**Kick-off: teaching robot on mecanum wheels**

Colleges that teach ROS want a small four-wheeled mecanum robot that drives forwards, sideways and on the spot. We plan 2,000 a year. It is a middle-priced product: cost matters, but it must survive students.

**What it carries**
- Computer: Jetson Nano, 100 x 79 mm, M2.5 holes at 86 x 58 mm, 5 V, 10 W, with two folding antennas.
- Lidar: 49 mm across, 35 mm tall, 60 g, three M2.5 threads on a 34 mm circle. It needs a clear view all round with the camera level and the antennas folded.
- Depth camera: 165 x 40 x 30 mm on its own tilting foot, two M3 studs 34 mm apart, facing forward.
- 6 kg of the students' own equipment.

**Targets**
- Within 320 x 250 x 220 mm, antennas folded, at any camera tilt.
- At most 3.3 kg without payload.
- With full payload: 1 m/s on a level floor, and short 1:12 ramps at any speed.
- All four wheels stay on the floor when one stands 20 mm higher than the others.
- 20 mm free under the body.
- With all wheels turning at the same speed, it wanders no more than 20 mm in a metre.
- 11.1 V lithium supply; 2.5 hours of lessons with the wheels driving half the time.
- Battery changed between lessons without tools.
- The teacher can cut the drives while the computer keeps running.
- Students will pick it up by whatever is nearest, a wheel included. Nothing may bend.

**Use:** indoors, dry, dusty floors, room temperature.

**Our shop:** we are a small sheet-metal and machining firm with hand assembly. Tooling money goes only to parts that repeat by the thousand, and no large press tools can be bought.

# The design

**What the brief asks of the structure**

Laden, the robot weighs 2.9 + 6 = 8.9 kg, or 87 N: 22 N per wheel if shared evenly. Empty, a wheel carries 7 N. Picked up by one wheel, that wheel takes the whole 28 N. Mecanum wheels steer by adding four slanted forces, so a wheel off the floor spoils the direction as well as the grip.

**Keeping four wheels on the floor**

1. *The front axle swings on a lengthwise pivot.* A rigid chassis with one wheel raised 20 mm leaves another in the air. Four springs are the other choice. To keep every wheel loaded when empty, each must be softer than 7.1 N / 5 mm = 1.4 N/mm, because a 20 mm bump shares out as 5 mm per spring. The payload adds 14.7 N per wheel and sinks such a robot by 10 mm, half the floor clearance asked for. A pivot does not sag. With ±8° on a 186 mm track it takes 186 x sin 8° = 26 mm.

2. *The lower plate is split.* The rear plate ends at x = 40 and the front plate starts at x = 44. A milled aluminium block hangs under each, and a 10 mm ground shoulder screw joins them. A sintered bronze bush, 15 mm long, carries the screw in the rear block. The front wheels' 44 N acts 57 mm ahead of its middle, a moment of 2.5 N m, so the edge pressure is about 7 MPa.

3. *Rolling thrust bearings, not washers.* The nut's 1.5 N m clamps with 1.5 / (0.2 x 0.008) = about 940 N, which stops the blocks nodding. Two plain faces at 8.5 mm mean radius and 0.15 friction would resist with 2.4 N m. The empty front axle can offer only 14.2 N x 93 mm = 1.3 N m, so it would stick. A 51100 ball bearing and an AXK1024 needle bearing leave it free.

4. *Stops.* Two hardened 4 mm pins in the front block land on ledges of the rear block at 8°. Lifted by a front wheel, a pin takes 28.4 x 93 / 17.8 = 148 N. Over 10.3 mm of overhang that is about 245 MPa, against a yield above 1,500 for the hardened pin. The aluminium ledge takes the 148 N on 2.6 mm of line, a contact pressure near 720 MPa, and starts to dent at about 490. Nothing may bend, so this stays open: the ledges need hardened steel inserts, which aren't in the model yet.

5. *Dowels square the axles.* M4 bolts, 23 mm apart in 4.5 mm holes through both plate and block, would allow up to 1 / 23 = 2.5° of skew. Two 3 mm dowels, 12 mm apart with 0.03 mm of play, hold each block to 0.14°.

**Wheels and drives**

6. *75 mm wheels with the gearmotor's shaft low.* The 37 mm gearbox has its shaft 7 mm off centre. With the shaft low, the bracket clears the floor by 37.5 + 7 - 20 = 24.5 mm. Turned over, it would clear 10.5 mm. A 60 mm wheel would leave 17 mm.

7. *30:1 gearing.* At the rated 0.1 N m a wheel still turns at about 287 rpm on 11.1 V, or 1.1 m/s. A 60:1 box would give about 0.6 m/s. At 30:1 and rated torque, four wheels push with 4 x 0.1 / 0.0375 = 10.7 N. The ramp needs 87 / 12 = 7.3 N plus about 4.4 N of rolling drag (5% assumed), or 0.11 N m per wheel. The 2.2 A current limit allows 0.55 N m for short spells.

8. *Wheel construction.* Ten TPU rollers per wheel stand at 45° between tabs bent from two 1.52 mm plates of 5052-H32. Both plates of a wheel are one piece, turned over; the other hand is its mirror image. Each roller turns on two acetal bushes over a 3 mm stainless sleeve, which an M2 screw clamps between the tabs. Bush pressure is 22 / (2 x 6 x 3) = 0.6 MPa. A turned steel coupling carries the wheel on the motor shaft.

**Finding room for the electronics**

9. *Two decks.* Computer, battery, stacked boards, lidar and camera cover about 26,000 mm². The rear plate has about 25,500 mm², and the front plate swings. Stretching the rear plate to the length limit adds at most 6,000 mm², about what the computer's plugs and the bends of their leads take up behind it. So battery and computer sit low, and the sensors and a two-board stack go on an upper deck.

10. *All four posts stand on the rear plate.* A post on the front plate would lock the pivot. The price is a deck that overhangs its front posts by 101.5 mm.

11. *55 mm posts.* Tape, pack and the plug on its lid stack to 3 + 42 + 7.5 = 52.5 mm. The right side stays open, so the pack slides out.

12. *1.9 mm 6061-T6 for all three plates.* They total about 70,000 mm². Steel would add about 0.7 kg and break the mass limit. With only the block's 40 mm width counted, the rear plate sees 44 x 65.5 / 24 = about 120 MPa under full payload, against a yield near 275.

13. *The lidar stands 29 mm above the deck.* Its beam is then 56.5 mm up, and the level camera's top is at 40.5 mm.

**Power and leads**

14. An 11.1 V, 6 Ah pack holds 67 Wh. Electronics take about 17 W with converter losses; the motors take 4 x 0.36 x 11.1 = 16 W for half the time. That gives 67 / 25 = 2.7 hours.

15. The main switch, a slide switch on the controller board's left edge, cuts everything. A separate enable switch, a red latching button on the deck, takes the supply off the four motor bridges, whatever the firmware does. Both only turn transistors on and off, so they can be small. The motors can draw 4 x 2.2 = 8.8 A, and the whole robot 13.5 A, behind a 15 A fuse.

16. Each encoder has a flat six-core cable, and the front pair crosses the pivot with slack. Four deck holes for leads are 20 mm, to pass a moulded USB plug of 16 x 8 mm.

**How each family is made**

- Plates: laser cut, so no press tool. The dowel holes are reamed and the dowel slots milled.
- Pivot blocks: milled, with reamed or bored fits.
- Posts and couplings: turned from free-cutting bar.
- Wheel plates and motor brackets: stamped and bent, at 16,000 and 8,000 a year. No blank is longer than about 85 mm, so small press tools do. Bends need a radius of at least the sheet's thickness, and relief where they end within the sheet.
- Rollers (80,000 a year), bushes and hub spacers: moulded, with draft on their bores except for a 6 mm parallel land in each bush.
- Lidar carrier: laser cut and bent from one steel sheet.
- Roller sleeves: sawn from tube. Controller and hub boards: FR4, soldered by reflow.
- Bought: gearmotors, bearings, shoulder screw, pins, battery, computer, sensors, antennas, switches, connectors.

**Assembly and service**

1. Bolt the rear block, with bush and dowels, under the rear plate. Build the front block and plate, then join the two with screw and bearings.
2. Fit brackets, held square by a jig while they are screwed down, then motors from below. A motor comes out the same way, once its wheel is off.
3. Fit posts and computer.
4. Build the upper deck aside, with the lidar already on its carrier and the stop button in its hole. Screw it to the posts and plug in the leads.
5. Slide on the finished wheels and tighten each set screw on its flat. Check the wheels' toe.
6. Slide the battery in from the right. To change it, draw out the plug, part it, then lift the pack off its hook-and-loop tape.

**Check against the brief**

- Forwards, sideways and on the spot: met by layout. Neighbouring wheels have 45° rollers of opposite hand, so their pushes add up to each movement.
- Computer, lidar and camera: met, with holes at 86 x 58 mm, on a 34 mm circle and 34 mm apart.
- Size: met without the rack, which may rise 220 - 129 = 91 mm above the deck. About 284 mm long at full camera tilt, 223 wide over the hub screws, 193 high.
- Mass: to be weighed. The parts budget gives 2.9 kg without the rack and straps and whatever brakes the motors, none of which is in the model yet; 3.3 - 2.9 = 0.4 kg is left for them. Used up, it would raise the laden loads above by 0.4 / 8.9 = 4.5% and the lifting loads by 0.4 / 2.9 = 14%.
- 6 kg payload: not met yet, for want of a rack; the plates are to be tested. I estimate a peak near 0.85 of yield at the plates' clamped edges in the hardest laden stop. The deck has little free area, so a load needs a rack on the spare holes. That rack must be supplied, with straps. Its height and posts have still to be worked out: it must clear the display, the antennas as they unfold and the stop button, and it waits for the buyer's answer on the lidar's view.
- 1 m/s laden: met, 1.1 m/s at rated torque. Ramp: met for short climbs, slightly above rated torque.
- One wheel 20 mm up: met, 26 mm.
- Floor clearance: met, 24.5 mm at the brackets and 23.5 mm at the couplings.
- Wander: to be tested. Each dowelled joint allows only 0.14°, but a motor bracket can turn up to 0.6° in its screw holes. With both front brackets turned one way and both rear ones the other, that would curve the path by 0.0105 x 1000² / (2 x (85 + 93)) = 29 mm in a metre. So a jig holds the brackets square to 0.2° while they are screwed down, and the wheels' toe is checked at assembly. With the dowels' 0.14° that leaves 0.34°, or 0.0059 x 1000² / (2 x (85 + 93)) = 17 mm. Unequal wheels come on top: 0.1 mm more radius on one side adds 3.7 mm, so the rollers' tolerance has still to be set.
- 2.5 hours: to be tested; 2.7 by estimate.
- Battery without tools: met. The plug parts by hand, and the pack needs 3 mm of lift and has 55 - 45 - 2.1 = 7.9 mm below the screw heads under the deck.
- Drives cut separately: met on a level floor, not yet on a ramp. The stop must be within reach beside any load, so its latching button stands on the deck's left side between lidar and camera, clear of a rack over the boards. The motors have no brakes, so on a ramp the laden robot can roll off: 7.3 N against 4.4 N of drag. The motors must brake when their supply goes, and by what means has still to be worked out; the stop this gives under load has to be tested, on the ramp and for tipping with the load up on its rack.
- Lidar view: met with the camera level and no payload. A load that rises more than 52 mm above the deck blocks part of it. On a rack over the boards most loads will. Question to the buyer: may they hide the view to the rear? Tilted beyond about 20°, the camera's back rises into the forward view.
- Lifting by any part: not met yet, as the stop ledges would dent; the rest is to be tested. The stop pins hold by calculation; their ledges need the inserts, and the motor shafts, camera hinge, antennas and stop button are unproven.
- Dusty floors: to be tested. The pivot's bearings and the gearboxes have no seals; how to cover them has to be worked out.
- Cost: not costed. The parts must be priced at 2,000 robots a year.

Other weak spots: each wheel overhangs the gearbox's bushes by 25 mm. A hand pressing on the camera with about 50 N lifts the rear wheels and loads the deck hard beside the front posts; this is an estimate still to be tested. The bushes' wear and the deck's stress there must be worked out before release.

design.py (build123d, millimetres) builds the pieces and their assembly, and ends with product, the parts list, where each made piece names the folder of its shop programs. Its other words: bodies: what moves as one, the first standing still; joins: how the copies of a body hold; joints: a tree, each at 0 in the pose drawn; stops: copies that meet at the end of a range; couples: gears, screws, belts and cables; rolls: how it runs on the floor; cables: drawn only; order: each copy with the way it comes from, and how far; show: about six seconds of the product at work; along: threaded on before the wire is fixed; carries: the load of its use; yearly: how many are made in a year; spec: the ratings, loads, sizes and flows of such a product; drives: what moves each axis; tools: tool points with their payload; unit: two parts of one bought reducer or screw. Part 1 of 3:

FILE: design.py
"""Two-deck ROS robot on four mecanum wheels, with a pendulum front axle. x forward, y left, z up."""
from math import cos, hypot, radians, sin, sqrt, tan

from build123d import *


# ---------------------------------------------------------------- chassis
WHEEL_R = 37.5
AXLE_X = 85
HALF_TRACK = 93
SHEET = 1.9  # stock gauge for 2 mm plate
LOWER_TOP = 72
LOWER_UNDER = LOWER_TOP - SHEET
POST_L = 55
POST_D = 6.35
POST_THREAD = 9
POST_DRILL = 12
DECK_UNDER = LOWER_TOP + POST_L
DECK_TOP = DECK_UNDER + SHEET
M25_CLEAR, M3_CLOSE, M3_CLEAR, M4_CLEAR = 2.8, 3.2, 3.4, 4.5
CORNER_R, WHEEL_BAY_R = 4, 15
POSTS = [(x, side * y) for x, y in ((-114, 66), (34.5, 79)) for side in (-1, 1)]
TAIL = [(-119, 30), (-127, 47), (-127, 59), (-121, 71), (-60, 71), (-50, 84)]
REAR_HALF = [*TAIL, (40, 84)]
WHEEL_BAY = (61, 67)
FRONT_HALF = [(44, 82), (53, 82), WHEEL_BAY, (112, 67), (138, 42)]
DECK_HALF = [*TAIL, (52, 84), (62, 67), (110, 67), (136, 42)]
AXLE_HOLE_D = 13
LEAD_HOLE_D = 15
REAR_LEAD_HOLES = [(-15, 0), (-15, 63), (-15, -63), (-52, 27), (-52, -27)]
REAR_RIBBON_SLOT = (-68.5, 0, 42, 9)  # x, y, length, width
REAR_SPARE = [(-31, 58), (-33, 42), (-3, 48), (-5, 25), (5, 22), (-28, 26)]
FRONT_SPARE = [(63, 19), (77, 19), (67, 0), (104, 9), (122, 30), (119, 14), (125.5, 14), (127, 0), (133, 20)]
DECK_RIBBON_SLOT = (-87, 8, 76, 11)
DECK_SIDE_SLOTS = [(-27, 68), (-27, -68)]
DECK_SIDE_SLOT = (42, 15)
DECK_LEAD_HOLES = [(-58, -52), (-58, 52), (18, -50), (18, 50)]
DECK_LEAD_HOLE_D = 20  # passes a moulded USB type A plug, 16 x 8
LIDAR_LEAD_HOLE = (29, 0, 12)  # x, y, diameter
GROMMET_D, GROMMET_BORE, GROMMET_LIP = 15, 9, 1.5
DECK_SPARE = [(-108, 20), (-108, 42), (0, 20), (80, 20)]
BUTTON_AT, BUTTON_HOLE = (71, 50), 16.3  # the stop button, clear of lidar, camera and any rack over the boards
BUTTON_D, BUTTON_THREAD_L, BUTTON_HEAD_D, BUTTON_DEEP, BUTTON_NUT_H = 16, 10, 22, 22, 3

# ---------------------------------------------------------------- wheels
ROLLERS = 10
ROLLER_PCR = 31
ROLLER_ANGLE = 45
ROLLER_HALF = 14.7
ROLLER_EDGE_R = 0.8
WHEEL_W = 32
WHEEL_SHEET = 1.52
WHEEL_BEND_R = 1.52
TAB_OUT = 17.3  # roller centre to the outer face of its tab
TAB_TIP_R = 2.8
TAB_HOLE = 2.1
TOOTH_SLOT = (24.8, 5.7, 2.2)  # centre of the slot's end along and across the roller's radius, and its width
TOOTH_R = 1.5
HUB_PCR = 11
HUB_CLOCK = 18
HUB_HOLE = 15.1
HUB_SCREW_L = 35
ROLLER_AXLE_L = 38
SLEEVE_D, SLEEVE_WALL = 3, 0.4  # the roller's journal, which screw and nut clamp between the tabs
SLEEVE_L = 2 * (TAB_OUT - WHEEL_SHEET)
BUSH_D, BUSH_BORE, BUSH_L = 5.4, 3.2, 14.5  # two flanged halves form the roller's core
BUSH_LAND = 6  # the parallel length of the bore
BUSH_FLANGE_D, BUSH_FLANGE_T = 6.4, 0.8
BUSH_PRESS = 0.4  # the tread is stretched over its bushes
SPACER_L = WHEEL_W - 2 * WHEEL_SHEET
SPACER_D, SPACER_BORE, SPACER_BOSS_D, SPACER_BLEND = 17, 12.4, 5.6, 0.8
SPIGOT_D, SPIGOT_L = 14.9, 1.4
DRAFT = 0.6
TAPER = tan(radians(DRAFT))
FLANGE_D, FLANGE_T = 28, 3  # coupling
COUPLING_HUB_D, COUPLING_HUB_L = 15, 5.4
PILOT_D, PILOT_L = 12.15, 4
SET_SCREW_D, SET_SCREW_L, SET_SCREW_CLOCK = 4, 5, 60
SET_SCREW_Z = -FLANGE_T - SET_SCREW_D / 2 - 0.2
LEAD_IN = 0.4
# name, axle x, side (-1 right), hand (1: tabs point anticlockwise from outside), angle of the first roller
CORNERS = [("rear right", -AXLE_X, -1, 1, 156.5), ("rear left", -AXLE_X, 1, -1, 323), ("front right", AXLE_X, -1, -1, 274), ("front left", AXLE_X, 1, 1, 285)]

# ---------------------------------------------------------------- drives (37 mm gearmotor: six M3 on 31, 6 mm D-shaft 7 off centre)
RATIO = 30
PACK_VOLTS, MOTOR_VOLTS = 11.1, 12
WHEEL_RPM = 366  # unloaded, at the motor's own voltage
LIMIT_AMPS, GEAR_EFFICIENCY = 2.2, 0.8  # the bridges hold the current to this, under the motor's 2.8 A at stall
PEAK_TORQUE = MOTOR_VOLTS / radians(6 * WHEEL_RPM) * LIMIT_AMPS * GEAR_EFFICIENCY
BRACKET_Y = 66
BRACKET_W, BRACKET_BASE = 40, 42
BRACKET_HOLES = [(x, y) for x in (-15, 15) for y in (53, 30)]  # from the axle, from the centreline
GEAR_FACE_Y = BRACKET_Y - SHEET
SHAFT_OFFSET, SHAFT_D, SHAFT_FLAT, SHAFT_L = 7, 6, 2.5, 17
BOSS_D, BOSS_L = 12, 4
MOTOR_PCR = 15.5
GEARBOX_D, GEARBOX_L, GEARBOX_FRONT, GEARBOX_BACK = 37, 22, 4, 2.5
CAN_D, CAN_L = 33, 23
ROTOR_SHAFT_D = 2
CAN_END = -GEARBOX_L - CAN_L
ENCODER_T, ENCODER_CAP_L = 1.6, 10
ENCODER_MOUTH = 15
XH_W, XH_H, XH_DEEP, XH_PITCH = 17.4, 6.1, 11.5, 2.5  # JST XH, six ways
ENCODER_SOCKET_DEEP = 7

# ---------------------------------------------------------------- pendulum
BLOCK_W, BLOCK_H = 40, 30
PIVOT_Z = LOWER_UNDER - BLOCK_H / 2
REAR_BLOCK_X, REAR_BLOCK_T, FRONT_BLOCK_T = 19.5, 16, 12
THRUST_D, THRUST_T, THRUST_WASHER_T = 24, 9, 2.5  # thrust ball bearing 51100
NEEDLE_D, NEEDLE_RACE_T, NEEDLE_CAGE_T, NEEDLE_WASHER_T = 24, 1, 2, 2.75  # thrust needle bearing AXK1024 between washers AS1024 and LS1024
FRONT_BLOCK_X = REAR_BLOCK_X + REAR_BLOCK_T + THRUST_T
BLOCK_BOLT_Y = 11.5
REAR_BLOCK_BOLTS = [(REAR_BLOCK_X + REAR_BLOCK_T / 2, side * BLOCK_BOLT_Y) for side in (-1, 1)]
FRONT_BLOCK_BOLTS = [(FRONT_BLOCK_X + FRONT_BLOCK_T / 2, side * BLOCK_BOLT_Y) for side in (-1, 1)]
DOWEL_D, DOWEL_L, DOWEL_Y, DOWEL_DEEP = 3, 6, 6, 4.2  # two dowels square each block to its plate
DOWEL_PRESS_HOLE, DOWEL_SLIP_HOLE, DOWEL_DRILL, DOWEL_DRILL_DEEP = 2.97, 3.03, 2.8, 5.5
DOWEL_SLOT_L = 3.6  # each plate takes one dowel in a hole and the other in a slot that points at it
REAR_DOWELS, FRONT_DOWELS = ([(bolts[0][0], side * DOWEL_Y) for side in (-1, 1)] for bolts in (REAR_BLOCK_BOLTS, FRONT_BLOCK_BOLTS))
PIVOT_D, PIVOT_L, PIVOT_PLAY = 10, 40, 0.03  # ISO 7379 shoulder screw, ground f9; every bearing lies on its shoulder
PIVOT_THREAD, PIVOT_THREAD_L, PIVOT_HEAD_D, PIVOT_HEAD_H = 8, 13, 16, 7
PIVOT_RECESS_D, PIVOT_RECESS = 17, 1.5
PIVOT_BUSH_D, PIVOT_BUSH_L, PIVOT_BUSH_PRESS = 14, 15, 0.03  # r7 in a seat H7; lip and thrust bearing shut it in
PIVOT_LIP_D = 11
SWING = 8
STOP_D, STOP_L, STOP_Y, STOP_Z = 4, 24, 16.6, 10  # two hardened dowels land on ledges of the rear block
STOP_HOLE = 3.97
LEDGE_Y, LEDGE_R, LEDGE_DEEP = 11.5, 5, 4
LEDGE_Z = STOP_Z * cos(radians(SWING)) - STOP_Y * sin(radians(SWING)) - STOP_D / 2

# ---------------------------------------------------------------- lidar, camera, antennas
LIDAR_X = 45.5
CARRIER_H, CARRIER_R, CARRIER_SHIFT = 29, 25.5, -1
LEG_R, LEG_W, LEG_RELIEF = 24.4, 7, 2
LEG_ANGLES = (0, 120, 240)
FOOT_END_R, FOOT_HOLE_R, FOOT_HOLE_D = 10.5, 14.5, M3_CLOSE
LIDAR_PCR = 17
CARRIER_HOLE_D = 24
LIDAR_D, LIDAR_H, TURRET_D, TURRET_H = 49, 22.4, 34.5, 12.4
LIDAR_FLOOR, LIDAR_WALL = 5, 1.2
LIDAR_Z = DECK_TOP + CARRIER_H
CAMERA_L, CAMERA_DEEP, CAMERA_H, CAMERA_END_R = 165, 40, 30, 14
KNUCKLE_R = 3.5
HINGE = (130, 0, DECK_TOP + KNUCKLE_R)
CAMERA_FRONT, CAMERA_RISE = -1.5, 22  # front face and centre from the hinge
CAMERA_FOOT_W, CAMERA_FOOT_L, CAMERA_LEAF_T = 44, 22, 2.5
CAMERA_STUDS, CAMERA_STUD_L = [(-10.5, -17), (-10.5, 17)], 7
CAMERA_TILT = 30
LEAF_RIBS, LEAF_RIB_PITCH = 8, 2.2
LOCK_SLOT_Y, LOCK_SLOT = 74, (3, 7)  # Kensington slot
GRILLE_H, GRILLE_T = 4.2, 0.8
LENSES = [(-38, 9), (-12, 5), (12, 7), (38, 8)]  # projector, proximity sensor, colour and infrared cameras: y, diameter
ANTENNAS = [(-93, -64, 103, 90), (-93, 64, -89, 88)]  # x, y, heading of the whip, fold from upright
SMA_D, SMA_HOLE, SMA_NUT_H = 6.35, 6.5, 2  # SMA bulkhead, 1/4-36
ANTENNA_D, ANTENNA_FOOT, ANTENNA_KNEE, WHIP_L = 9.5, 4.6, 30, 84

# ---------------------------------------------------------------- battery, computer, boards
BATTERY = (80, 59, 42)
BATTERY_AT = (-23, -52.5)
BATTERY_WALL, PAD_T = 1.6, 3
CELL_D, CELL_L, CELL_PITCH, CELLS_X = 18.2, 65, 18.5, 4  # 18650
PCB = 1.6
SPACER_AF, SHORT_SPACER, TALL_SPACER, SPACER_STUD = 4.5, 10, 14, 6
COMPUTER = (79, 100)
COMPUTER_AT = (-22.5, 28, LOWER_TOP + SHORT_SPACER)
COMPUTER_HOLES = [(x, y) for x in (-22.5, 35.5) for y in (-40, 46)]  # Jetson Nano, 58 x 86
COMPUTER_PORT_X = -41.5
COMPUTER_USB = [(y, z) for y in (3, -14) for z in (5.2, 13.7)]
COMPUTER_JACK = (40, 7.5)
MODULE_AT, MODULE_TOP = (17, 4.5), 9.6
SINK_AT, SINK_BASE = (18.5, 4.5), 3.5
SINK_SCREWS = [(x, y) for x in (-16, 16) for y in (-20, 20)]
STACK_X = -45
STACK_HOLES = [(x, y) for x in (-24.5, 24.5) for y in (-29, 29)]  # Raspberry Pi pattern, 49 x 58
BOARD_X, BOARD_RIGHT, CONTROLLER_LEFT, BOARD_R, BOARD_HOLE = 28, -32.5, 52.5, 3, 2.7
HUB_Z = DECK_TOP + SHORT_SPACER
CONTROLLER_Z = HUB_Z + PCB + TALL_SPACER
ADAPTER_AT = (56, 24, DECK_UNDER - SHORT_SPACER - PCB)
ADAPTER_HOLES = [(-9.5, 0), (9.5, 0)]
# parts on the boards: x, y of the mouth or centre, and the way it faces
MOTOR_SOCKETS = [(-31, y, 180) for y in (-17.6, 0, 17.6, 41.5)]
SERIAL_SOCKET, POWER_SOCKET = (28.8, -10, 0), (28.8, 39, 0)
TERMINAL = (12.5, CONTROLLER_LEFT, 90)
HEADER, HEADER_WAYS = (-4, BOARD_RIGHT, -90), 12
TRIMMER = (16.7, BOARD_RIGHT, -90)
SET_BACK = 0.8  # keeps the lands of a socket's solder tabs off the board's edge
SIGNAL_SOCKETS = [(x, BOARD_RIGHT + SET_BACK, -90) for x in (-15.5, -4.5, 7.5)]
BUTTON_SOCKET, MAIN_SWITCH = (BOARD_X - SET_BACK, 20, 0), (-5, CONTROLLER_LEFT, 90)
HUB_FEED_OUT, HUB_FEED_IN = (-12, CONTROLLER_LEFT - SET_BACK, 90), (BOARD_X - SET_BACK, 12, 0)
DISPLAY, DISPLAY_RISE = (25.5, 4.5, 0), 11
DISPLAY_POST = (-23.5, -15.5)
RADIO, RADIO_RISE = (-16, 37, 0), 9.5
RADIO_WAYS = ["RXD", "TXD", "GND", "VCC"]  # HC-06 header, from -y to +y, as the module names its pins
HUB_PORTS = [(x, side * 33.5, side * 90) for side in (-1, 1) for x in (-13.5, 13.5)]
HUB_UPLINK = (0, 33.3, 90)
GH_W, GH_H, GH_DEEP, GH_PITCH = 8.3, 4.2, 5, 1.25  # JST GH, four ways
FEED_W, FEED_H, FEED_DEEP, FEED_PITCH = 8, 5.5, 7.5, 2  # JST PH, two ways
# the ways of the keyed sockets, from -y to +y of socket and plug, whichever way up they lie
FEED_WAYS = ["plus", "minus"]
RECEIVER_WAYS = ["plus", "D-", "D+", "minus"]
HOUSING_WALL, PLUG_OUT, PLUG_GRIP = 0.7, 2.5, 0.04
USB_A, USB_A_SHELL, USB_A_PLUG_L = (12.2, 4.7, 9), (14.4, 7, 14), 29  # USB type A
USB_A_LEGS, USB_A_LEG_HOLE = [(-10.3, -6.57), (-10.3, 6.57)], 2.3
USB_C, USB_C_SHELL, USB_C_PLUG_L = (8.3, 2.5, 6), (9, 3.2, 7.4), 25  # USB type C
HEADER_PITCH = 2.54
FERRITE_AT, FERRITE_D, FERRITE_L = (66, -47), 14, 27
RECEIVER_AT, RECEIVER_SLOPE, RECEIVER_L = (-111, -52, 80), 40, 40
CHARGE_AT, CHARGE_SLOPE, CHARGE_D, CHARGE_L = (8, 85), 130, 10, 26
T_PLUG_L, T_PLUG_W, T_PLUG_H = 26, 13, 7.5
T_PLUG_AT = (-11, -70, LOWER_TOP + PAD_T + BATTERY[2] + T_PLUG_H / 2)  # on the pack, at the open right side
TIE_X, TIE_YS, TIE_DROP, TIE_W, TIE_T = 98, (-45, -3), 9.5, 2.5, 1
LOOM_TIE_SPAN, LOOM_TIE_DROP = 9, 3.7
LOOM_Y, LOOM_TIES_X = 51, (0, -32)
SUPPLY_TIE = (-58, 44.5)  # holds the computer's supply lead inboard of the wheel
BARREL_DROOP = 34

LOW = (Align.CENTER, Align.CENTER, Align.MIN)
HIGH = (Align.CENTER, Align.CENTER, Align.MAX)
BEHIND = (Align.MAX, Align.CENTER, Align.CENTER)
BEHIND_LOW = (Align.MAX, Align.CENTER, Align.MIN)
AHEAD = (Align.MIN, Align.CENTER, Align.CENTER)


def polar(r, angle):
    return r * cos(radians(angle)), r * sin(radians(angle))


def both_sides(points):
    return sorted({(x, side * y) for x, y in points for side in (-1, 1)})


def shifted(points, by):
    return [(x + by[0], y + by[1]) for x, y in points]


def bracket_holes(axle_x):
    return both_sides(shifted(BRACKET_HOLES, (axle_x, 0)))


def tie_holes(x, y):
    return [(x, y + side * LOOM_TIE_SPAN / 2) for side in (-1, 1)]


def deck_outline(half):
    with BuildSketch() as outline:
        Polygon(*[(x, -y) for x, y in half], *half[::-1], align=None)
        for corner in half:
            fillet(outline.vertices().filter_by(lambda v: (round(v.X, 3), round(abs(v.Y), 3)) == corner), WHEEL_BAY_R if corner == WHEEL_BAY else CORNER_R)
    return outline.sketch


def turned(profile):
    """A body of revolution about z from (radius, z) corners."""
    with BuildPart() as body:
        with BuildSketch(Plane.XZ):
            Polygon(*profile, align=None)
        revolve(axis=Axis.Z)
    return body.part


LIDAR_FEET = shifted([polar(FOOT_HOLE_R, a) for a in LEG_ANGLES], (LIDAR_X, 0))
LIDAR_SCREWS = [polar(LIDAR_PCR, a + 60) for a in LEG_ANGLES]


# ================================================================ made pieces
def make_rear_plate():
    with BuildPart() as plate:
        with BuildSketch():
            add(deck_outline(REAR_HALF))
            with Locations(*POSTS, *both_sides(REAR_SPARE), *tie_holes(*SUPPLY_TIE)):
                Circle(M3_CLEAR / 2, mode=Mode.SUBTRACT)
            with Locations(*bracket_holes(-AXLE_X)):
                Circle(M3_CLOSE / 2, mode=Mode.SUBTRACT)
            with Locations(*REAR_BLOCK_BOLTS):
                Circle(M4_CLEAR / 2, mode=Mode.SUBTRACT)
            with Locations(REAR_DOWELS[0]):
                Circle(DOWEL_SLIP_HOLE / 2, mode=Mode.SUBTRACT)
            with Locations(REAR_DOWELS[1]):
                SlotOverall(DOWEL_SLOT_L, DOWEL_SLIP_HOLE, rotation=90, mode=Mode.SUBTRACT)
            with Locations(*shifted(COMPUTER_HOLES, COMPUTER_AT)):
                Circle(M25_CLEAR / 2, mode=Mode.SUBTRACT)
            with Locations(*REAR_LEAD_HOLES):
                Circle(LEAD_HOLE_D / 2, mode=Mode.SUBTRACT)
            with Locations((-AXLE_X, 0)):
                Circle(AXLE_HOLE_D / 2, mode=Mode.SUBTRACT)
            with Locations(REAR_RIBBON_SLOT[:2]):
                SlotOverall(*REAR_RIBBON_SLOT[2:], rotation=90, mode=Mode.SUBTRACT)
        extrude(amount=SHEET)
    return plate.part


def make_front_plate():
    with BuildPart() as plate:
        with BuildSketch():
            add(deck_outline(FRONT_HALF))
            with Locations(*both_sides(FRONT_SPARE)):
                Circle(M3_CLEAR / 2, mode=Mode.SUBTRACT)
            with Locations(*bracket_holes(AXLE_X)):
                Circle(M3_CLOSE / 2, mode=Mode.SUBTRACT)
            with Locations(*FRONT_BLOCK_BOLTS):
                Circle(M4_CLEAR / 2, mode=Mode.SUBTRACT)
            with Locations(FRONT_DOWELS[0]):
                Circle(DOWEL_SLIP_HOLE / 2, mode=Mode.SUBTRACT)
            with Locations(FRONT_DOWELS[1]):
                SlotOverall(DOWEL_SLOT_L, DOWEL_SLIP_HOLE, rotation=90, mode=Mode.SUBTRACT)
            with Locations((AXLE_X, 0)):
                Circle(AXLE_HOLE_D / 2, mode=Mode.SUBTRACT)
        extrude(amount=SHEET)
    return plate.part


def make_upper_deck():
    with BuildPart() as deck:
        with BuildSketch():
            add(deck_outline(DECK_HALF))
            with Locations(*POSTS, *LIDAR_FEET, *shifted(CAMERA_STUDS, HINGE), *both_sides(DECK_SPARE)):
                Circle(M3_CLEAR / 2, mode=Mode.SUBTRACT)
            with Locations(*both_sides([(TIE_X, y) for y in TIE_YS]), *[hole for x in LOOM_TIES_X for hole in tie_holes(x, LOOM_Y)]):
                Circle(M3_CLEAR / 2, mode=Mode.SUBTRACT)
            with Locations(*shifted(STACK_HOLES, (STACK_X, 0)), *shifted(ADAPTER_HOLES, ADAPTER_AT)):
                Circle(M25_CLEAR / 2, mode=Mode.SUBTRACT)
            with Locations(*[antenna[:2] for antenna in ANTENNAS]):
                Circle(SMA_HOLE / 2, mode=Mode.SUBTRACT)
            with Locations(*DECK_LEAD_HOLES):
                Circle(DECK_LEAD_HOLE_D / 2, mode=Mode.SUBTRACT)
            with Locations(LIDAR_LEAD_HOLE[:2]):
                Circle(LIDAR_LEAD_HOLE[2] / 2, mode=Mode.SUBTRACT)
            with Locations(BUTTON_AT):
                Circle(BUTTON_HOLE / 2, mode=Mode.SUBTRACT)
            with Locations(DECK_RIBBON_SLOT[:2]):
                SlotOverall(*DECK_RIBBON_SLOT[2:], rotation=90, mode=Mode.SUBTRACT)
            with Locations(*DECK_SIDE_SLOTS):
                SlotOverall(*DECK_SIDE_SLOT, mode=Mode.SUBTRACT)
        extrude(amount=SHEET)
    return deck.part


def make_deck_post():
    with BuildPart() as post:
        Cylinder(POST_D / 2, POST_L, align=LOW)
        chamfer(post.edges().filter_by(GeomType.CIRCLE), 0.3)
        for end in (Plane.XY.offset(POST_L), Plane.XY.rotated((180, 0, 0))):
            with Locations(end):
                Cylinder(1.5, POST_THREAD, align=HIGH, mode=Mode.SUBTRACT)  # M3
                Cylinder(1.25, POST_DRILL, align=HIGH, mode=Mode.SUBTRACT)
    return post.part


# The side plate of a wheel: where its tabs begin to bend, and how far beyond the bend their holes lie.
TAB_SETBACK = (WHEEL_BEND_R + WHEEL_SHEET) * tan(radians(ROLLER_ANGLE / 2))
TAB_BEND_AT = TAB_OUT * sqrt(2) - WHEEL_W / 2 - TAB_SETBACK
TAB_HOLE_AT = WHEEL_W / sqrt(2) - TAB_OUT - TAB_SETBACK
TAB_INNER, TAB_OUTER = TOOTH_SLOT[0] + TOOTH_SLOT[2] / 2, ROLLER_PCR + TAB_TIP_R


def wheel_disc():
    """The flat of a side plate, as far as the bends of its ten teeth."""
    slot_u, slot_v, slot_w = TOOTH_SLOT
    pitch = 360 / ROLLERS
    corner_v = (TAB_OUTER - (slot_u - slot_w / 2) * cos(radians(pitch))) / sin(radians(pitch))
    with BuildSketch() as disc:
        with BuildLine():
            with BuildLine(mode=Mode.PRIVATE) as tooth:
                next_bend = Vector(TAB_OUTER, TAB_BEND_AT).rotate(Axis.Z, pitch)
                Polyline((TAB_OUTER, TAB_BEND_AT), (TAB_INNER, TAB_BEND_AT), (TAB_INNER, slot_v))
                ThreePointArc((TAB_INNER, slot_v), (slot_u, slot_v - slot_w / 2), (slot_u - slot_w / 2, slot_v))
                FilletPolyline((slot_u - slot_w / 2, slot_v), (slot_u - slot_w / 2, corner_v), next_bend, radius=TOOTH_R)
            for n in range(ROLLERS):
                add([edge.rotate(Axis.Z, n * pitch) for edge in tooth.edges()])
        make_face()
        Circle(HUB_HOLE / 2, mode=Mode.SUBTRACT)
        with PolarLocations(HUB_PCR, 3, HUB_CLOCK):
            Circle(M25_CLEAR / 2, mode=Mode.SUBTRACT)
    return disc.sketch


def wheel_tab():
    """One tab, from the end of its bend at y = 0."""
    with BuildSketch() as tab:
        with BuildLine():
            reach = hypot(ROLLER_PCR - TAB_INNER, TAB_HOLE_AT)
            to_root = Vector(TAB_INNER - ROLLER_PCR, -TAB_HOLE_AT) / reach
            touch = Vector(ROLLER_PCR, TAB_HOLE_AT) + to_root * (TAB_TIP_R**2 / reach) + to_root.rotate(Axis.Z, -90) * (TAB_TIP_R * sqrt(1 - (TAB_TIP_R / reach) ** 2))
            Polyline(touch, (TAB_INNER, 0), (TAB_OUTER, 0), (TAB_OUTER, TAB_HOLE_AT))
            ThreePointArc((TAB_OUTER, TAB_HOLE_AT), (ROLLER_PCR, TAB_HOLE_AT + TAB_TIP_R), touch)
        make_face()
        with Locations((ROLLER_PCR, TAB_HOLE_AT)):
            Circle(TAB_HOLE / 2, mode=Mode.SUBTRACT)
    return tab.sketch


def make_wheel_plate_a():
    bend_axis = Axis((0, TAB_BEND_AT, -WHEEL_BEND_R), (-1, 0, 0))
    with BuildPart() as finger:
        with BuildSketch(Plane.XZ.offset(-TAB_BEND_AT)):
            with Locations((TAB_INNER, 0)):
                Rectangle(TAB_OUTER - TAB_INNER, WHEEL_SHEET, align=Align.MIN)
        revolve(axis=bend_axis, revolution_arc=ROLLER_ANGLE)
        slant = Plane(Pos(0, TAB_BEND_AT, -WHEEL_BEND_R) * Rot(-ROLLER_ANGLE, 0, 0) * Pos(0, 0, WHEEL_BEND_R))
        with BuildSketch(slant):
            add(wheel_tab())
        extrude(amount=WHEEL_SHEET, dir=slant.z_dir)
    with BuildPart() as plate:
        extrude(wheel_disc(), WHEEL_SHEET, dir=(0, 0, 1))
        with PolarLocations(0, ROLLERS):
            add(finger.part)
    return plate.part


def make_wheel_plate_b():
    with BuildPart() as plate:
        add(make_wheel_plate_a())
        mirror(about=Plane.XZ, mode=Mode.REPLACE)
    return plate.part


def roller_profile(turn):
    """Radius and place along a roller that touch the floor when the wheel has turned so far; this keeps the wheel round."""
    a, lean = radians(turn), radians(ROLLER_ANGLE)
    return hypot(1, cos(lean) * tan(a)) * (WHEEL_R * cos(a) - ROLLER_PCR), ROLLER_PCR * cos(lean) ** 2 / sin(lean) * tan(a) + WHEEL_R * sin(lean) * sin(a)


def make_roller():
    end_r, end_z = roller_profile(180 / ROLLERS)
    mouth = (BUSH_D - BUSH_PRESS) / 2
    with BuildPart() as roller:
        with BuildSketch(Plane.XZ) as section:
            with BuildLine():
                ThreePointArc((end_r, -end_z), roller_profile(0), (end_r, end_z))
                Polyline((end_r, end_z), (0, end_z), (0, -end_z), (end_r, -end_z))
            make_face()
            Polygon((mouth, -ROLLER_HALF), (WHEEL_R, -ROLLER_HALF), (WHEEL_R, ROLLER_HALF), (mouth, ROLLER_HALF), (mouth - ROLLER_HALF * TAPER, 0), align=None, mode=Mode.INTERSECT)
            fillet(section.vertices().group_by(Axis.X)[-1], ROLLER_EDGE_R)
        revolve(axis=Axis.Z)
    return roller.part


def make_roller_bush():
    relief = BUSH_L + BUSH_FLANGE_T - BUSH_LAND
    with BuildPart() as bush:
        Cone(BUSH_D / 2 - BUSH_L * TAPER, BUSH_D / 2, BUSH_L, align=HIGH)
        chamfer(bush.edges().sort_by(Axis.Z)[0], 0.3)
        Cylinder(BUSH_FLANGE_D / 2, BUSH_FLANGE_T, align=LOW)
        Hole(BUSH_BORE / 2)
        with Locations((0, 0, -BUSH_L)):
            Cone(BUSH_BORE / 2 + relief * TAPER, BUSH_BORE / 2, relief, align=LOW, mode=Mode.SUBTRACT)
    return bush.part


def make_roller_sleeve():
    with BuildPart() as sleeve:
        Cylinder(SLEEVE_D / 2, SLEEVE_L)
        Hole(SLEEVE_D / 2 - SLEEVE_WALL)
    return sleeve.part


def make_hub_spacer():
    half, taper = SPACER_L / 2, SPACER_L / 2 * TAPER
    with BuildPart() as spacer:
        with BuildSketch() as section:
            Circle(SPACER_D / 2 + taper)
            with PolarLocations(HUB_PCR, 3):
                Circle(SPACER_BOSS_D / 2 + taper)
            fillet(section.vertices().filter_by(lambda v: hypot(v.X, v.Y) < HUB_PCR), SPACER_BLEND)
        extrude(amount=half, taper=DRAFT)
        with Locations((0, 0, half)):
            Cylinder(SPIGOT_D / 2, SPIGOT_L, align=LOW)
        chamfer(spacer.edges().sort_by(Axis.Z)[-1], 0.25)
        Cone(SPACER_BORE / 2 - taper, SPACER_BORE / 2, half + SPIGOT_L, align=LOW, mode=Mode.SUBTRACT)
        with PolarLocations(HUB_PCR, 3):
            Cone(M25_CLEAR / 2 - taper / 2, M25_CLEAR / 2 + taper / 2, half, align=LOW, mode=Mode.SUBTRACT)
        mirror(about=Plane.XY)
    return spacer.part


def make_coupling():
    hub_end = -FLANGE_T - COUPLING_HUB_L
    with BuildPart() as coupling:
        Cylinder(FLANGE_D / 2, FLANGE_T, align=HIGH)
        Cylinder(COUPLING_HUB_D / 2, -hub_end, align=HIGH)
        Cylinder(PILOT_D / 2, PILOT_L, align=LOW)
        Hole(SHAFT_D / 2)
        rims = coupling.edges().filter_by(GeomType.CIRCLE)
        chamfer([e for e in rims if e.radius > FLANGE_D / 2 - 0.1 or not hub_end + 0.1 < e.center().Z < PILOT_L - 0.1], LEAD_IN)
        with PolarLocations(HUB_PCR, 3):
            Hole(1.25)  # M2.5
        with Locations(Rot(0, 0, SET_SCREW_CLOCK) * Pos(0, 0, SET_SCREW_Z) * Rot(0, 90, 0)):
            Cylinder(SET_SCREW_D / 2, COUPLING_HUB_D, align=LOW, mode=Mode.SUBTRACT)  # M4
    return coupling.part


BRACKET_TOP = LOWER_UNDER - WHEEL_R
MOTOR_HOLES = shifted([polar(MOTOR_PCR, 60 * n) for n in range(6)], (0, SHAFT_OFFSET))


def bracket_leg():
    """The upright leg, about the wheel's axis, up to its bend."""
    with BuildSketch() as leg:
        with Locations((0, SHAFT_OFFSET)):
            Circle(BRACKET_W / 2)
            Rectangle(BRACKET_W, BRACKET_TOP - 2 * SHEET - SHAFT_OFFSET, align=(Align.CENTER, Align.MIN))
        Circle(BOSS_D / 2 + 0.1, mode=Mode.SUBTRACT)
        with Locations(*MOTOR_HOLES):
            Circle(M3_CLOSE / 2, mode=Mode.SUBTRACT)
    return leg.sketch


def bracket_base():
    """The base, from the end of its bend at y = 0."""
    with BuildSketch() as base:
        Rectangle(BRACKET_W, BRACKET_BASE - 2 * SHEET, align=(Align.CENTER, Align.MIN))
        fillet(base.vertices().group_by(Axis.Y)[-1], 3)
        with Locations(*[(x, BRACKET_Y - 2 * SHEET - y) for x, y in BRACKET_HOLES]):
            Circle(M3_CLOSE / 2, mode=Mode.SUBTRACT)
    return base.sketch


def make_motor_bracket():
    bend_y = BRACKET_TOP - 2 * SHEET
    with BuildPart() as bracket:
        extrude(bracket_leg(), SHEET, dir=(0, 0, 1))
        revolve(bracket.faces().sort_by(Axis.Y)[-1], Axis((0, bend_y, -SHEET), (-1, 0, 0)), 90)
        with BuildSketch(Plane((0, BRACKET_TOP - SHEET, -SHEET), (1, 0, 0), (0, 1, 0))):
            add(bracket_base())
        extrude(amount=SHEET, dir=(0, 1, 0))
    return bracket.part


def pivot_block(thickness):
    """z along the pivot from the rear face, y up."""
    with BuildPart() as block:
        Box(BLOCK_W, BLOCK_H, thickness, align=LOW)
        with Locations(*[Pos(side * BLOCK_BOLT_Y, 0, thickness / 2) * Rot(90, 0, 0) for side in (-1, 1)]):
            Hole(M4_CLEAR / 2)
        with Locations(*[Pos(side * DOWEL_Y, BLOCK_H / 2, thickness / 2) * Rot(-90, 0, 0) for side in (-1, 1)]):
            CounterSinkHole(DOWEL_PRESS_HOLE / 2, DOWEL_PRESS_HOLE / 2 + 0.3, DOWEL_DEEP, 90)
            Hole(DOWEL_DRILL / 2, DOWEL_DRILL_DEEP)
    return block.part


def make_rear_block():
    with BuildPart() as block:
        add(pivot_block(REAR_BLOCK_T))
        with Locations((0, 0, REAR_BLOCK_T)):
            CounterBoreHole(PIVOT_LIP_D / 2, PIVOT_BUSH_D / 2, PIVOT_BUSH_L)
        chamfer(block.edges().filter_by(GeomType.CIRCLE).sort_by(Axis.Z)[-1], LEAD_IN)
        with BuildSketch(Plane.XY.offset(REAR_BLOCK_T)):
            with Locations((LEDGE_Y, LEDGE_Z)):
                RectangleRounded(BLOCK_W, BLOCK_H, LEDGE_R, align=Align.MIN)
            mirror(about=Plane.YZ)
        extrude(amount=-LEDGE_DEEP, mode=Mode.SUBTRACT)
    return block.part


def make_front_block():
    with BuildPart() as block:
        add(pivot_block(FRONT_BLOCK_T))
        with Locations((0, 0, FRONT_BLOCK_T)):
            Hole(PIVOT_RECESS_D / 2, PIVOT_RECESS)
            with Locations((0, 0, -PIVOT_RECESS)):
                CounterSinkHole(PIVOT_D / 2, PIVOT_D / 2 + 0.3, counter_sink_angle=90)
            with Locations((-STOP_Y, STOP_Z), (STOP_Y, STOP_Z)):
                CounterSinkHole(STOP_HOLE / 2, STOP_HOLE / 2 + 0.3, counter_sink_angle=90)
    return block.part


def carrier_top():
    """The lidar's seat, notched where its three legs begin to bend."""
    with BuildSketch() as top:
        with Locations((CARRIER_SHIFT, 0)):
            Circle(CARRIER_R)
        with PolarLocations(LEG_R - 2 * SHEET, len(LEG_ANGLES)):
            Rectangle(CARRIER_R, LEG_W + 2 * LEG_RELIEF, align=(Align.MIN, Align.CENTER), mode=Mode.SUBTRACT)
        with PolarLocations(LEG_R - 2.5 * SHEET, len(LEG_ANGLES)):
            with Locations((0, (LEG_W + LEG_RELIEF) / 2), (0, -(LEG_W + LEG_RELIEF) / 2)):
                Circle(LEG_RELIEF / 2, mode=Mode.SUBTRACT)
                Rectangle(SHEET, LEG_RELIEF, align=(Align.MIN, Align.CENTER), mode=Mode.SUBTRACT)
        Circle(CARRIER_HOLE_D / 2, mode=Mode.SUBTRACT)
        with Locations(*LIDAR_SCREWS):
            Circle(M25_CLEAR / 2, mode=Mode.SUBTRACT)
    return top.sketch


def make_lidar_carrier():
    with BuildPart() as leg:
        with BuildSketch(Plane.XZ):
            RectangleRounded(2 * LEG_R, CARRIER_H, 2 * SHEET, align=(Align.CENTER, Align.MIN))
            with Locations((0, SHEET)):
                RectangleRounded(2 * (LEG_R - SHEET), CARRIER_H - 2 * SHEET, SHEET, align=(Align.CENTER, Align.MIN), mode=Mode.SUBTRACT)
            with Locations((FOOT_END_R, 0)):
                Rectangle(LEG_R, CARRIER_H, align=Align.MIN, mode=Mode.INTERSECT)
            with Locations((0, CARRIER_H / 2)):
                Rectangle(LEG_R - 2 * SHEET, CARRIER_H, align=Align.MIN, mode=Mode.SUBTRACT)
        extrude(amount=LEG_W / 2, both=True)
        with Locations((FOOT_HOLE_R, 0)):
            Hole(FOOT_HOLE_D / 2)
    with BuildPart() as carrier:
        with BuildSketch(Plane.XY.offset(CARRIER_H - SHEET)):
            add(carrier_top())
        extrude(amount=SHEET)
        with PolarLocations(0, len(LEG_ANGLES)):
            add(leg.part)
    return carrier.part


def bare_board(left):
    with BuildPart() as board:
        with BuildSketch():
            with Locations((0, BOARD_RIGHT)):
                RectangleRounded(2 * BOARD_X, left - BOARD_RIGHT, BOARD_R, align=(Align.CENTER, Align.MIN))
            with Locations(*STACK_HOLES):
                Circle(BOARD_HOLE / 2, mode=Mode.SUBTRACT)
        extrude(amount=PCB)
    return board.part


def make_controller_board():
    return bare_board(CONTROLLER_LEFT)


def make_hub_board():
    with BuildPart() as board:
        add(bare_board(-BOARD_RIGHT))
        with Locations(*[Pos(x, y) * Rot(0, 0, facing) for x, y, facing in HUB_PORTS]):
            with Locations(*USB_A_LEGS):
                Hole(USB_A_LEG_HOLE / 2)
    return board.part


# ================================================================ standard parts
def hexagon(across_flats):
    return RegularPolygon(across_flats / 2, 6, major_radius=False)


def shank(d, length):
    return turned([(0, 0), (d / 2, 0), (d / 2, -length + 0.12 * d), (0.38 * d, -length), (0, -length)])


def make_cap_screw(d, length):
    head, key = {2: (3.8, 1.5), 2.5: (4.5, 2), 4: (7, 3)}[d]
    with BuildPart() as screw:
        Cylinder(head / 2, d, align=LOW)
        chamfer(screw.edges().sort_by(Axis.Z)[-1], 0.09 * d)
        add(shank(d, length))
        with BuildSketch(Plane.XY.offset(d)):
            hexagon(key)
        extrude(amount=-0.55 * d, mode=Mode.SUBTRACT)
    return screw.part


def make_shoulder_screw():
    with BuildPart() as screw:
        Cylinder(PIVOT_HEAD_D / 2, PIVOT_HEAD_H, align=LOW)
        chamfer(screw.edges().sort_by(Axis.Z)[-1], 0.7)
        Cylinder((PIVOT_D - PIVOT_PLAY) / 2, PIVOT_L, align=HIGH)
        chamfer(screw.edges().sort_by(Axis.Z)[0], 0.3)
        add(shank(PIVOT_THREAD, PIVOT_L + PIVOT_THREAD_L))
        with BuildSketch(Plane.XY.offset(PIVOT_HEAD_H)):
            hexagon(5)
        extrude(amount=-4.2, mode=Mode.SUBTRACT)
    return screw.part


def make_pan_screw(d, length):
    head, high = {2.5: (5, 2.1), 3: (5.6, 2.4)}[d]
    with BuildPart() as screw:
        Cylinder(head / 2, high, align=LOW)
        fillet(screw.edges().sort_by(Axis.Z)[-1], 0.55 * high)
        add(shank(d, length))
        with BuildSketch(Plane.XY.offset(high)):
            Rectangle(d, 0.25 * d)
            Rectangle(0.25 * d, d)
        extrude(amount=-0.55 * high, mode=Mode.SUBTRACT)
    return screw.part


def make_button_screw():
    with BuildPart() as screw:
        add(turned([(0, 0), (2.85, 0), (2.85, 0.25), (2.6, 0.66), (1.3, 1.65), (0, 1.65)]))
        add(shank(3, 5))
        with BuildSketch(Plane.XY.offset(1.65)):
            hexagon(2)
        extrude(amount=-1.1, mode=Mode.SUBTRACT)
    return screw.part


def make_set_screw():
    with BuildPart() as screw:
        add(shank(SET_SCREW_D, SET_SCREW_L))
        with BuildSketch():
            hexagon(2)
        extrude(amount=-1.95, mode=Mode.SUBTRACT)
    return screw.part


def make_nut(d, locking=True):
    flats, high, overall = {2: (4, 1.6, 2.2), 3: (5.5, 2.4, 4), 4: (7, 3.2, 5), 8: (13, 6.8, 9.2), SMA_D: (8, SMA_NUT_H, 0), BUTTON_D: (19, BUTTON_NUT_H, 0)}[d]
    with BuildPart() as nut:
        with BuildSketch():
            hexagon(flats)
        extrude(amount=high)
        add(turned([(0, 0), (flats / 2, 0), (0.6 * flats, 0.07 * flats), (0.6 * flats, high - 0.07 * flats), (flats / 2, high), (0, high)]), mode=Mode.INTERSECT)
        if locking:
            with Locations((0, 0, high)):
                Cone(0.47 * flats, 0.4 * flats, overall - high, align=LOW)
        Hole(d / 2)
    return nut.part


def make_ring(outside, bore, width):
    with BuildPart() as ring:
        Cylinder(outside / 2, width, align=LOW)
        Hole(bore / 2)
    return ring.part


def make_pivot_bush():
    with BuildPart() as bush:
        add(make_ring(PIVOT_BUSH_D + PIVOT_BUSH_PRESS, PIVOT_D, PIVOT_BUSH_L))
        chamfer(bush.edges().filter_by(GeomType.CIRCLE), 0.3)
    return bush.part


def make_pin(d, length):
    with BuildPart() as pin:
        Cylinder(d / 2, length, align=LOW)
        chamfer(pin.edges().filter_by(GeomType.CIRCLE), 0.1 * d)
    return pin.part


def make_thrust_race(outside, bore, washer, cage):
    """A thrust bearing's housing washer with its cage of balls or needles."""
    with BuildPart() as race:
        Cylinder(outside / 2, washer, align=LOW)
        Cylinder(outside / 2 - 1.2, washer + cage, align=LOW)
        Hole(bore / 2)
    return race.part


def make_grommet():
    with BuildPart() as grommet:
        with Locations((0, 0, -GROMMET_LIP), (0, 0, SHEET)):
            Cylinder(GROMMET_D / 2, GROMMET_LIP, align=LOW)
        Cylinder(LIDAR_LEAD_HOLE[2] / 2, SHEET, align=LOW)
        Hole(GROMMET_BORE / 2)
        rims = grommet.edges().group_by(Axis.Z)
        fillet(rims[0] + rims[-1], 0.8)
    return grommet.part


def make_spacer(length, stud=0):
    with BuildPart() as spacer:
        with BuildSketch():
            hexagon(SPACER_AF)
        extrude(amount=length)
        with Locations((0, 0, length)):
            Cylinder(1.25, SPACER_STUD + 1 if stud else length, align=HIGH, mode=Mode.SUBTRACT)  # M2.5
        if stud:
            add(shank(2.5, stud))
    return spacer.part


# ================================================================ gearmotor: z from the gearbox face along the shaft
def make_gearbox():
    room = GEARBOX_L - GEARBOX_FRONT - GEARBOX_BACK
    with BuildPart() as box:
        with Locations((0, SHAFT_OFFSET)):
            Cylinder(GEARBOX_D / 2, GEARBOX_L, align=HIGH)
        chamfer(box.edges().filter_by(GeomType.CIRCLE), 0.5)
        with Locations((0, SHAFT_OFFSET, -GEARBOX_FRONT)):
            Cylinder(GEARBOX_D / 2 - 0.8, room, align=HIGH, mode=Mode.SUBTRACT)
        with Locations((0, SHAFT_OFFSET, -GEARBOX_FRONT)):
            Cylinder(3.5, GEARBOX_L, align=HIGH, mode=Mode.SUBTRACT)
        # three cluster gears on their pins, teeth left off
        for x, y, wheel_r, z in ((8.4, 11.2, 6.5, -17), (-0.7, 15, 7, -13), (-9, 9.5, 7, -9.5)):
            with Locations((x, y, -GEARBOX_FRONT)):
                Cylinder(1, room, align=HIGH)
            with Locations((x, y, z)):
                Cylinder(wheel_r, 2, align=HIGH)
                Cylinder(2.8, 4, align=LOW)
        Cylinder(BOSS_D / 2, BOSS_L, align=LOW)
        chamfer(box.edges().sort_by(Axis.Z)[-1], LEAD_IN)
        with Locations((0, 0, BOSS_L)):
            Hole(SHAFT_D / 2 + 0.02, BOSS_L + GEARBOX_FRONT + 0.1)
        with Locations(*MOTOR_HOLES):
            Cylinder(1.5, GEARBOX_FRONT, align=HIGH, mode=Mode.SUBTRACT)  # M3
    return box.part


def make_output_shaft():
    with BuildPart() as shaft:
        with Locations((0, 0, -GEARBOX_FRONT - 0.1)):
            Cylinder(SHAFT_D / 2 - 0.01, SHAFT_L + GEARBOX_FRONT + 0.1, align=LOW)
            chamfer(shaft.edges().sort_by(Axis.Z)[-1], LEAD_IN)
            Cylinder(10.2, 4, align=HIGH)  # final gear, teeth left off
            Cylinder(3.9, GEARBOX_L - GEARBOX_FRONT - GEARBOX_BACK - 0.2, align=HIGH)
        with Locations((SHAFT_FLAT, 0, BOSS_L + 0.5)):
            Box(SHAFT_D, SHAFT_D, SHAFT_L, align=(Align.MIN, Align.CENTER, Align.MIN), mode=Mode.SUBTRACT)
    return shaft.part


def make_motor_can():
    with BuildPart() as can:
        Cylinder(CAN_D / 2, CAN_L, align=LOW)
        fillet(can.edges().sort_by(Axis.Z)[-1], 1)
        with Locations((0, 0, 2)):
            Cylinder(CAN_D / 2 - 1, CAN_L - 4, align=LOW, mode=Mode.SUBTRACT)
        with Locations((0, 0, 7)):
            add(make_ring(CAN_D - 2, 24, 13))  # field magnet
        Hole(ROTOR_SHAFT_D / 2 + 0.02)
    return can.part


def make_motor_rotor():
    with BuildPart() as rotor:
        with Locations((0, 0, -5)):
            Cylinder(ROTOR_SHAFT_D / 2, CAN_L + 11.5, align=LOW)
            Cylinder(7, 2.6, align=LOW)  # encoder magnet
        with Locations((0, 0, 2.1)):
            Cylinder(3, CAN_L - 4.2, align=LOW)  # commutator
        with Locations((0, 0, 7.5)):
            Cylinder(11.6, 12, align=LOW)  # armature
        with Locations((0, 0, CAN_L + 2.5)):
            Cylinder(2.8, 4, align=LOW)  # pinion
    return rotor.part


def make_encoder_board():
    with BuildPart() as board:
        Cylinder(CAN_D / 2 - 1, ENCODER_T, align=HIGH)
        Hole(2.5)
        with Locations((0, 0, -ENCODER_T)):
            with PolarLocations(8.6, 2, 135, 180):
                Box(1.6, 4, 3, align=HIGH)  # two field sensors in quadrature
        with Locations(Pos(ENCODER_MOUTH, 0, -ENCODER_T) * Rot(180, 0, 0)):
            add(make_socket(XH_W, XH_H, ENCODER_SOCKET_DEEP))
    return board.part


def make_encoder_cap():
    with BuildPart() as cap:
        with Locations((0, 0, 3)):
            Cylinder(CAN_D / 2 + 1, ENCODER_CAP_L + 3, align=HIGH)
            fillet(cap.edges().sort_by(Axis.Z)[0], 1.5)
            Cylinder(CAN_D / 2, ENCODER_CAP_L + 2, align=HIGH, mode=Mode.SUBTRACT)
        with Locations((CAN_D / 2, 0, -ENCODER_T - XH_H / 2)):
            Box(8, XH_W + 0.6, XH_H + 0.6, mode=Mode.SUBTRACT)
    return cap.part


# ================================================================ sockets and plugs: mouth at x = 0, facing +x
def make_socket(width, height, deep):
    with BuildPart() as socket:
        Box(deep, width, height, align=BEHIND_LOW)
        with Locations((0, 0, height / 2)):
            Box(0.6 * deep, width - 2 * HOUSING_WALL, height - 2 * HOUSING_WALL, align=BEHIND, mode=Mode.SUBTRACT)
        with Locations((0, -width / 4, height), (0, width / 4, height)):
            Box(0.4 * deep, 1, 2 * HOUSING_WALL, align=BEHIND, mode=Mode.SUBTRACT)  # keyways
    return socket.part

def make_plug(width, height, deep):
    with BuildPart() as plug:
        with Locations((PLUG_OUT, 0, height / 2)):
            Box(0.6 * deep + PLUG_OUT, width - 2 * HOUSING_WALL + PLUG_GRIP, height - 2 * HOUSING_WALL, align=BEHIND)
            Box(0.8, width, height - 2 * HOUSING_WALL, align=BEHIND)
        with Locations(*[(PLUG_OUT, side * width / 4, height - HOUSING_WALL) for side in (-1, 1)]):
            Box(0.35 * deep + PLUG_OUT, 0.8, HOUSING_WALL, align=BEHIND_LOW)  # keys
    return plug.part


def usb_a_mouth(grip=0):
    wide, high, deep = USB_A
    with BuildPart() as mouth:
        Box(deep, wide + grip, high, align=BEHIND)
        with Locations((-0.8, 0, 1)):
            Box(deep, wide - 1.2, 1.7, align=BEHIND, mode=Mode.SUBTRACT)  # tongue
    return mouth.part


def make_usb_a_socket():
    wide, high, deep = USB_A_SHELL
    with BuildPart() as socket:
        Box(deep, wide, high, align=BEHIND_LOW)
        fillet(socket.edges().filter_by(Axis.X), 0.8)
        with Locations((0, 0, high / 2)):
            add(usb_a_mouth(), mode=Mode.SUBTRACT)
    return socket.part


def plug_grip(wide, high, length, tail_d):
    with BuildPart() as grip:
        with BuildSketch(Plane.YZ.offset(1)):
            RectangleRounded(wide, high, 0.35 * high)
        extrude(amount=length - 9)
        with BuildSketch(Plane.YZ.offset(1)):
            Circle(tail_d / 2)
        extrude(amount=length - 1)
    return grip.part


def make_usb_a_plug():
    with BuildPart() as plug:
        add(usb_a_mouth(PLUG_GRIP))
        Box(1, *USB_A[:2], align=AHEAD)
        add(plug_grip(15, 8, USB_A_PLUG_L, 5.6))
    return plug.part


def usb_c_tip(grip=PLUG_GRIP):
    wide, high, deep = USB_C
    with BuildPart() as tip:
        with BuildSketch(Plane.YZ.offset(1)):
            SlotOverall(wide + grip, high + grip)
        extrude(amount=-deep - 1)
    return tip.part


def make_usb_c_socket():
    wide, high, deep = USB_C_SHELL
    with BuildPart() as socket:
        Box(deep, wide, high, align=BEHIND_LOW)
        fillet(socket.edges().filter_by(Axis.X), 1.1)
        with Locations((0, 0, high / 2)):
            add(usb_c_tip(0), mode=Mode.SUBTRACT)
    return socket.part


def make_usb_c_plug():
    with BuildPart() as plug:
        add(usb_c_tip())
        add(plug_grip(11, 6.4, USB_C_PLUG_L, 5))
    return plug.part


ELBOW_X, ELBOW_TAIL = 11, 15


def make_angle_plug(barrel):
    with BuildPart() as plug:
        if barrel:  # 5.5 x 2.1 DC plug
            with BuildSketch(Plane.YZ.offset(2)):
                Circle((5.5 + PLUG_GRIP) / 2)
            extrude(amount=-11)
        else:
            add(usb_c_tip())
        with BuildSketch(Plane.YZ.offset(1.5 if barrel else 1)):
            RectangleRounded(10.5, 9.5 if barrel else 6.8, 3)
        extrude(amount=ELBOW_X + 3)
        with Locations(Pos(ELBOW_X, 0, 0) * Rot(-90, 0, 0)):
            Cylinder(2.6, ELBOW_TAIL, align=LOW)
            with Locations(*[(0, 0, ELBOW_TAIL - 2.4 * n) for n in (1, 2, 3)]):
                Cylinder(3.2, 1.4, align=LOW)
    return plug.part


def make_terminal():
    with BuildPart() as block:
        Box(7.6, 10, 10, align=BEHIND_LOW)
        chamfer(block.edges().filter_by(Axis.Y).group_by(Axis.Z)[-1], 1.2)
        with Locations((0, -2.5, 3.5), (0, 2.5, 3.5)):
            Box(5, 3.2, 3.6, align=BEHIND, mode=Mode.SUBTRACT)
        with Locations((-3.8, -2.5, 10), (-3.8, 2.5, 10)):
            Hole(1.8, 2)
    return block.part


def make_header():
    with BuildPart() as header:
        Box(8.5, HEADER_WAYS * HEADER_PITCH, 2 * HEADER_PITCH, align=BEHIND_LOW)
        with BuildSketch(Plane.YZ):
            with Locations((0, HEADER_PITCH)):
                with GridLocations(HEADER_PITCH, HEADER_PITCH, HEADER_WAYS, 2):
                    Rectangle(1.3, 1.3)
        extrude(amount=-6, mode=Mode.SUBTRACT)
    return header.part


def make_trimmer():
    with BuildPart() as trimmer:
        Box(4.8, 7, 7.4, align=BEHIND_LOW)
        with BuildSketch(Plane.YZ):
            with Locations((0, 3.9)):
                Rectangle(3, 0.7, rotation=45)
                Rectangle(3, 0.7, rotation=-45)
        extrude(amount=-1, mode=Mode.SUBTRACT)
    return trimmer.part


def make_main_switch():
    with BuildPart() as switch:
        Box(5, 10, 5, align=BEHIND_LOW)
        with Locations((-1, 1.5, 2.5)):
            Box(5, 2.5, 2, align=AHEAD)  # its slide
    return switch.part


def make_stop_button():
    """z from the top of the deck; pressed, it latches and opens its contact."""
    head, barrel = BUTTON_HEAD_D / 2, BUTTON_D / 2
    return turned([(0, 18), (head - 2, 18), (head, 16), (head, 10), (7, 8), (7, 3), (10, 3), (10, 0), (barrel, 0), (barrel, -BUTTON_THREAD_L),
                   (6.5, -BUTTON_THREAD_L), (6.5, -BUTTON_DEEP), (0, -BUTTON_DEEP)])


def make_display():
    with BuildPart() as display:
        Box(HEADER_PITCH, 6 * HEADER_PITCH, DISPLAY_RISE, align=LOW)
        with Locations((-12, -4.5, DISPLAY_RISE)):
            Box(27.5, 27.5, 1.2, align=LOW)
            Box(19, 26.5, 2.7, align=LOW)  # glass
    return display.part


def make_display_post():
    with BuildPart() as post:
        with BuildSketch():
            hexagon(3)
        extrude(amount=DISPLAY_RISE)
    return post.part


def make_radio():
    with BuildPart() as radio:
        Box(HEADER_PITCH, 4 * HEADER_PITCH, RADIO_RISE, align=LOW)
        with Locations((11.5, 0, RADIO_RISE)):
            Box(27, 14, 1.2, align=LOW)
            Box(17, 11, 2.4, align=LOW)
    return radio.part


def make_lidar_adapter():
    with BuildPart() as adapter:
        with BuildSketch():
            RectangleRounded(25, 20, 2)
            with Locations(*ADAPTER_HOLES):
                Circle(BOARD_HOLE / 2, mode=Mode.SUBTRACT)
        extrude(amount=PCB)
        with Locations(Pos(0, 10.8, PCB) * Rot(0, 0, 90)):
            add(make_usb_c_socket())
        with Locations(Pos(0, -10, 0) * Rot(0, 0, -90) * Rot(180, 0, 0)):
            add(make_socket(GH_W, GH_H, GH_DEEP))
        with Locations((0, 1.5, 0)):
            Box(10, 4, 1.6, align=HIGH)  # serial bridge
    return adapter.part


def make_ferrite():
    with BuildPart() as ferrite:
        Cylinder(FERRITE_D / 2, FERRITE_L)
        fillet(ferrite.edges().filter_by(GeomType.CIRCLE), 2.5)
        Cylinder(3.5, FERRITE_L + 5)
        with Locations(*[(0, 0, z - 0.35) for z in (-4.5, -1.5, 1.5, 4.5)]):
            add(make_ring(FERRITE_D + 1, FERRITE_D - 1, 0.7), mode=Mode.SUBTRACT)
        with Locations(*[Pos(0, -FERRITE_D / 2, z) * Rot(90, 0, 0) for z in (-6.5, 6.5)]):
            Hole(0.8, 0.8)  # left by the pins that hold the core in its mould
        Hole(2)
    return ferrite.part


def make_cable_tie(span, drop):
    """Through two holes of a plate and round the leads under it; z from the face that its head lies on."""
    with BuildPart() as tie:
        with BuildSketch(Plane.YZ):
            with Locations((0, TIE_T)):
                Rectangle(span + TIE_T, SHEET + drop + 2 * TIE_T, align=(Align.CENTER, Align.MAX))
            fillet(vertices().group_by(Axis.Y)[0], drop / 2 + 0.5)
            fillet(vertices().group_by(Axis.Y)[-1], 1.5)
            offset(amount=-TIE_T, mode=Mode.SUBTRACT)
        extrude(amount=TIE_W / 2, both=True)
        with Locations((0, -span / 2 + 3, TIE_T / 2)):
            Box(4.6, 4.6, 3, align=LOW)  # pawl head
    return tie.part


def make_receiver():
    with BuildPart() as receiver:
        Box(RECEIVER_L - 9, 17, 10.5, align=AHEAD)
        fillet(receiver.edges(), 1.5)
        Box(3.5, 14, 6, align=BEHIND)  # the dongle
        with BuildSketch(Plane.YZ):
            Circle(3)
        extrude(amount=RECEIVER_L)
        with Locations(*[Pos(RECEIVER_L - 2.6 * n, 0, 0) * Rot(0, 90, 0) for n in (1, 2, 3)]):
            Cylinder(3.8, 1.5, align=LOW)
    return receiver.part


def make_charge_socket():
    with BuildPart() as socket:
        Cylinder(CHARGE_D / 2, CHARGE_L - 8, align=LOW)
        fillet(socket.edges().filter_by(GeomType.CIRCLE), 1.5)
        Cone(4.2, 2.6, CHARGE_L, align=LOW)
        Cylinder(2.8, 9, align=LOW, mode=Mode.SUBTRACT)  # 5.5 x 2.1 DC socket
    return socket.part


def make_t_plug():
    with BuildPart() as plug:
        Box(T_PLUG_L, T_PLUG_W, T_PLUG_H)
        fillet(plug.edges().filter_by(Axis.X), 1.5)
        with Locations(*[(x, 0, 0) for x in (-8, -5, 5, 8)]):
            Box(1.2, T_PLUG_W + 1, 4)  # finger ribs
    return plug.part


# ================================================================ battery
def battery_shell():
    with BuildPart() as shell:
        Box(*BATTERY, align=LOW)
        fillet(shell.edges(), 2)
        with Locations((0, 0, BATTERY_WALL)):
            Box(*[size - 2 * BATTERY_WALL for size in BATTERY], align=LOW, mode=Mode.SUBTRACT)
    return shell.part


def make_battery_half(keep):
    with BuildPart() as half:
        add(battery_shell())
        split(bisect_by=Plane.XY.offset(BATTERY[2] / 2), keep=keep)
        seam = half.faces().filter_by(Plane.XY).sort_by(Axis.Z)[0 if keep == Keep.TOP else -1]
        chamfer(seam.outer_wire().edges(), 0.4)
    return half.part


def make_cells():
    """Three pairs of cells in series, in two holders that fill the case."""
    with BuildPart() as cells:
        with BuildSketch(Plane.YZ):
            with GridLocations(CELL_PITCH, CELL_PITCH, 3, 2):
                Circle(CELL_D / 2)
        extrude(amount=CELL_L / 2, both=True)
        with GridLocations(CELL_L - 8, 1, 2, 1):
            Box(4, *[size - 2 * BATTERY_WALL for size in BATTERY[1:]])
    return cells.part


def make_protection_board():
    with BuildPart() as board:
        Box(1.2, BATTERY[1] - 6, 30, align=BEHIND)
        with GridLocations(1, 9, 1, 4):
            Box(3.4, 6, 6.5, align=BEHIND)
    return board.part


def make_battery_pad():
    with BuildPart() as pad:
        Box(BATTERY[0] - 16, 40, PAD_T, align=LOW)
    return pad.part
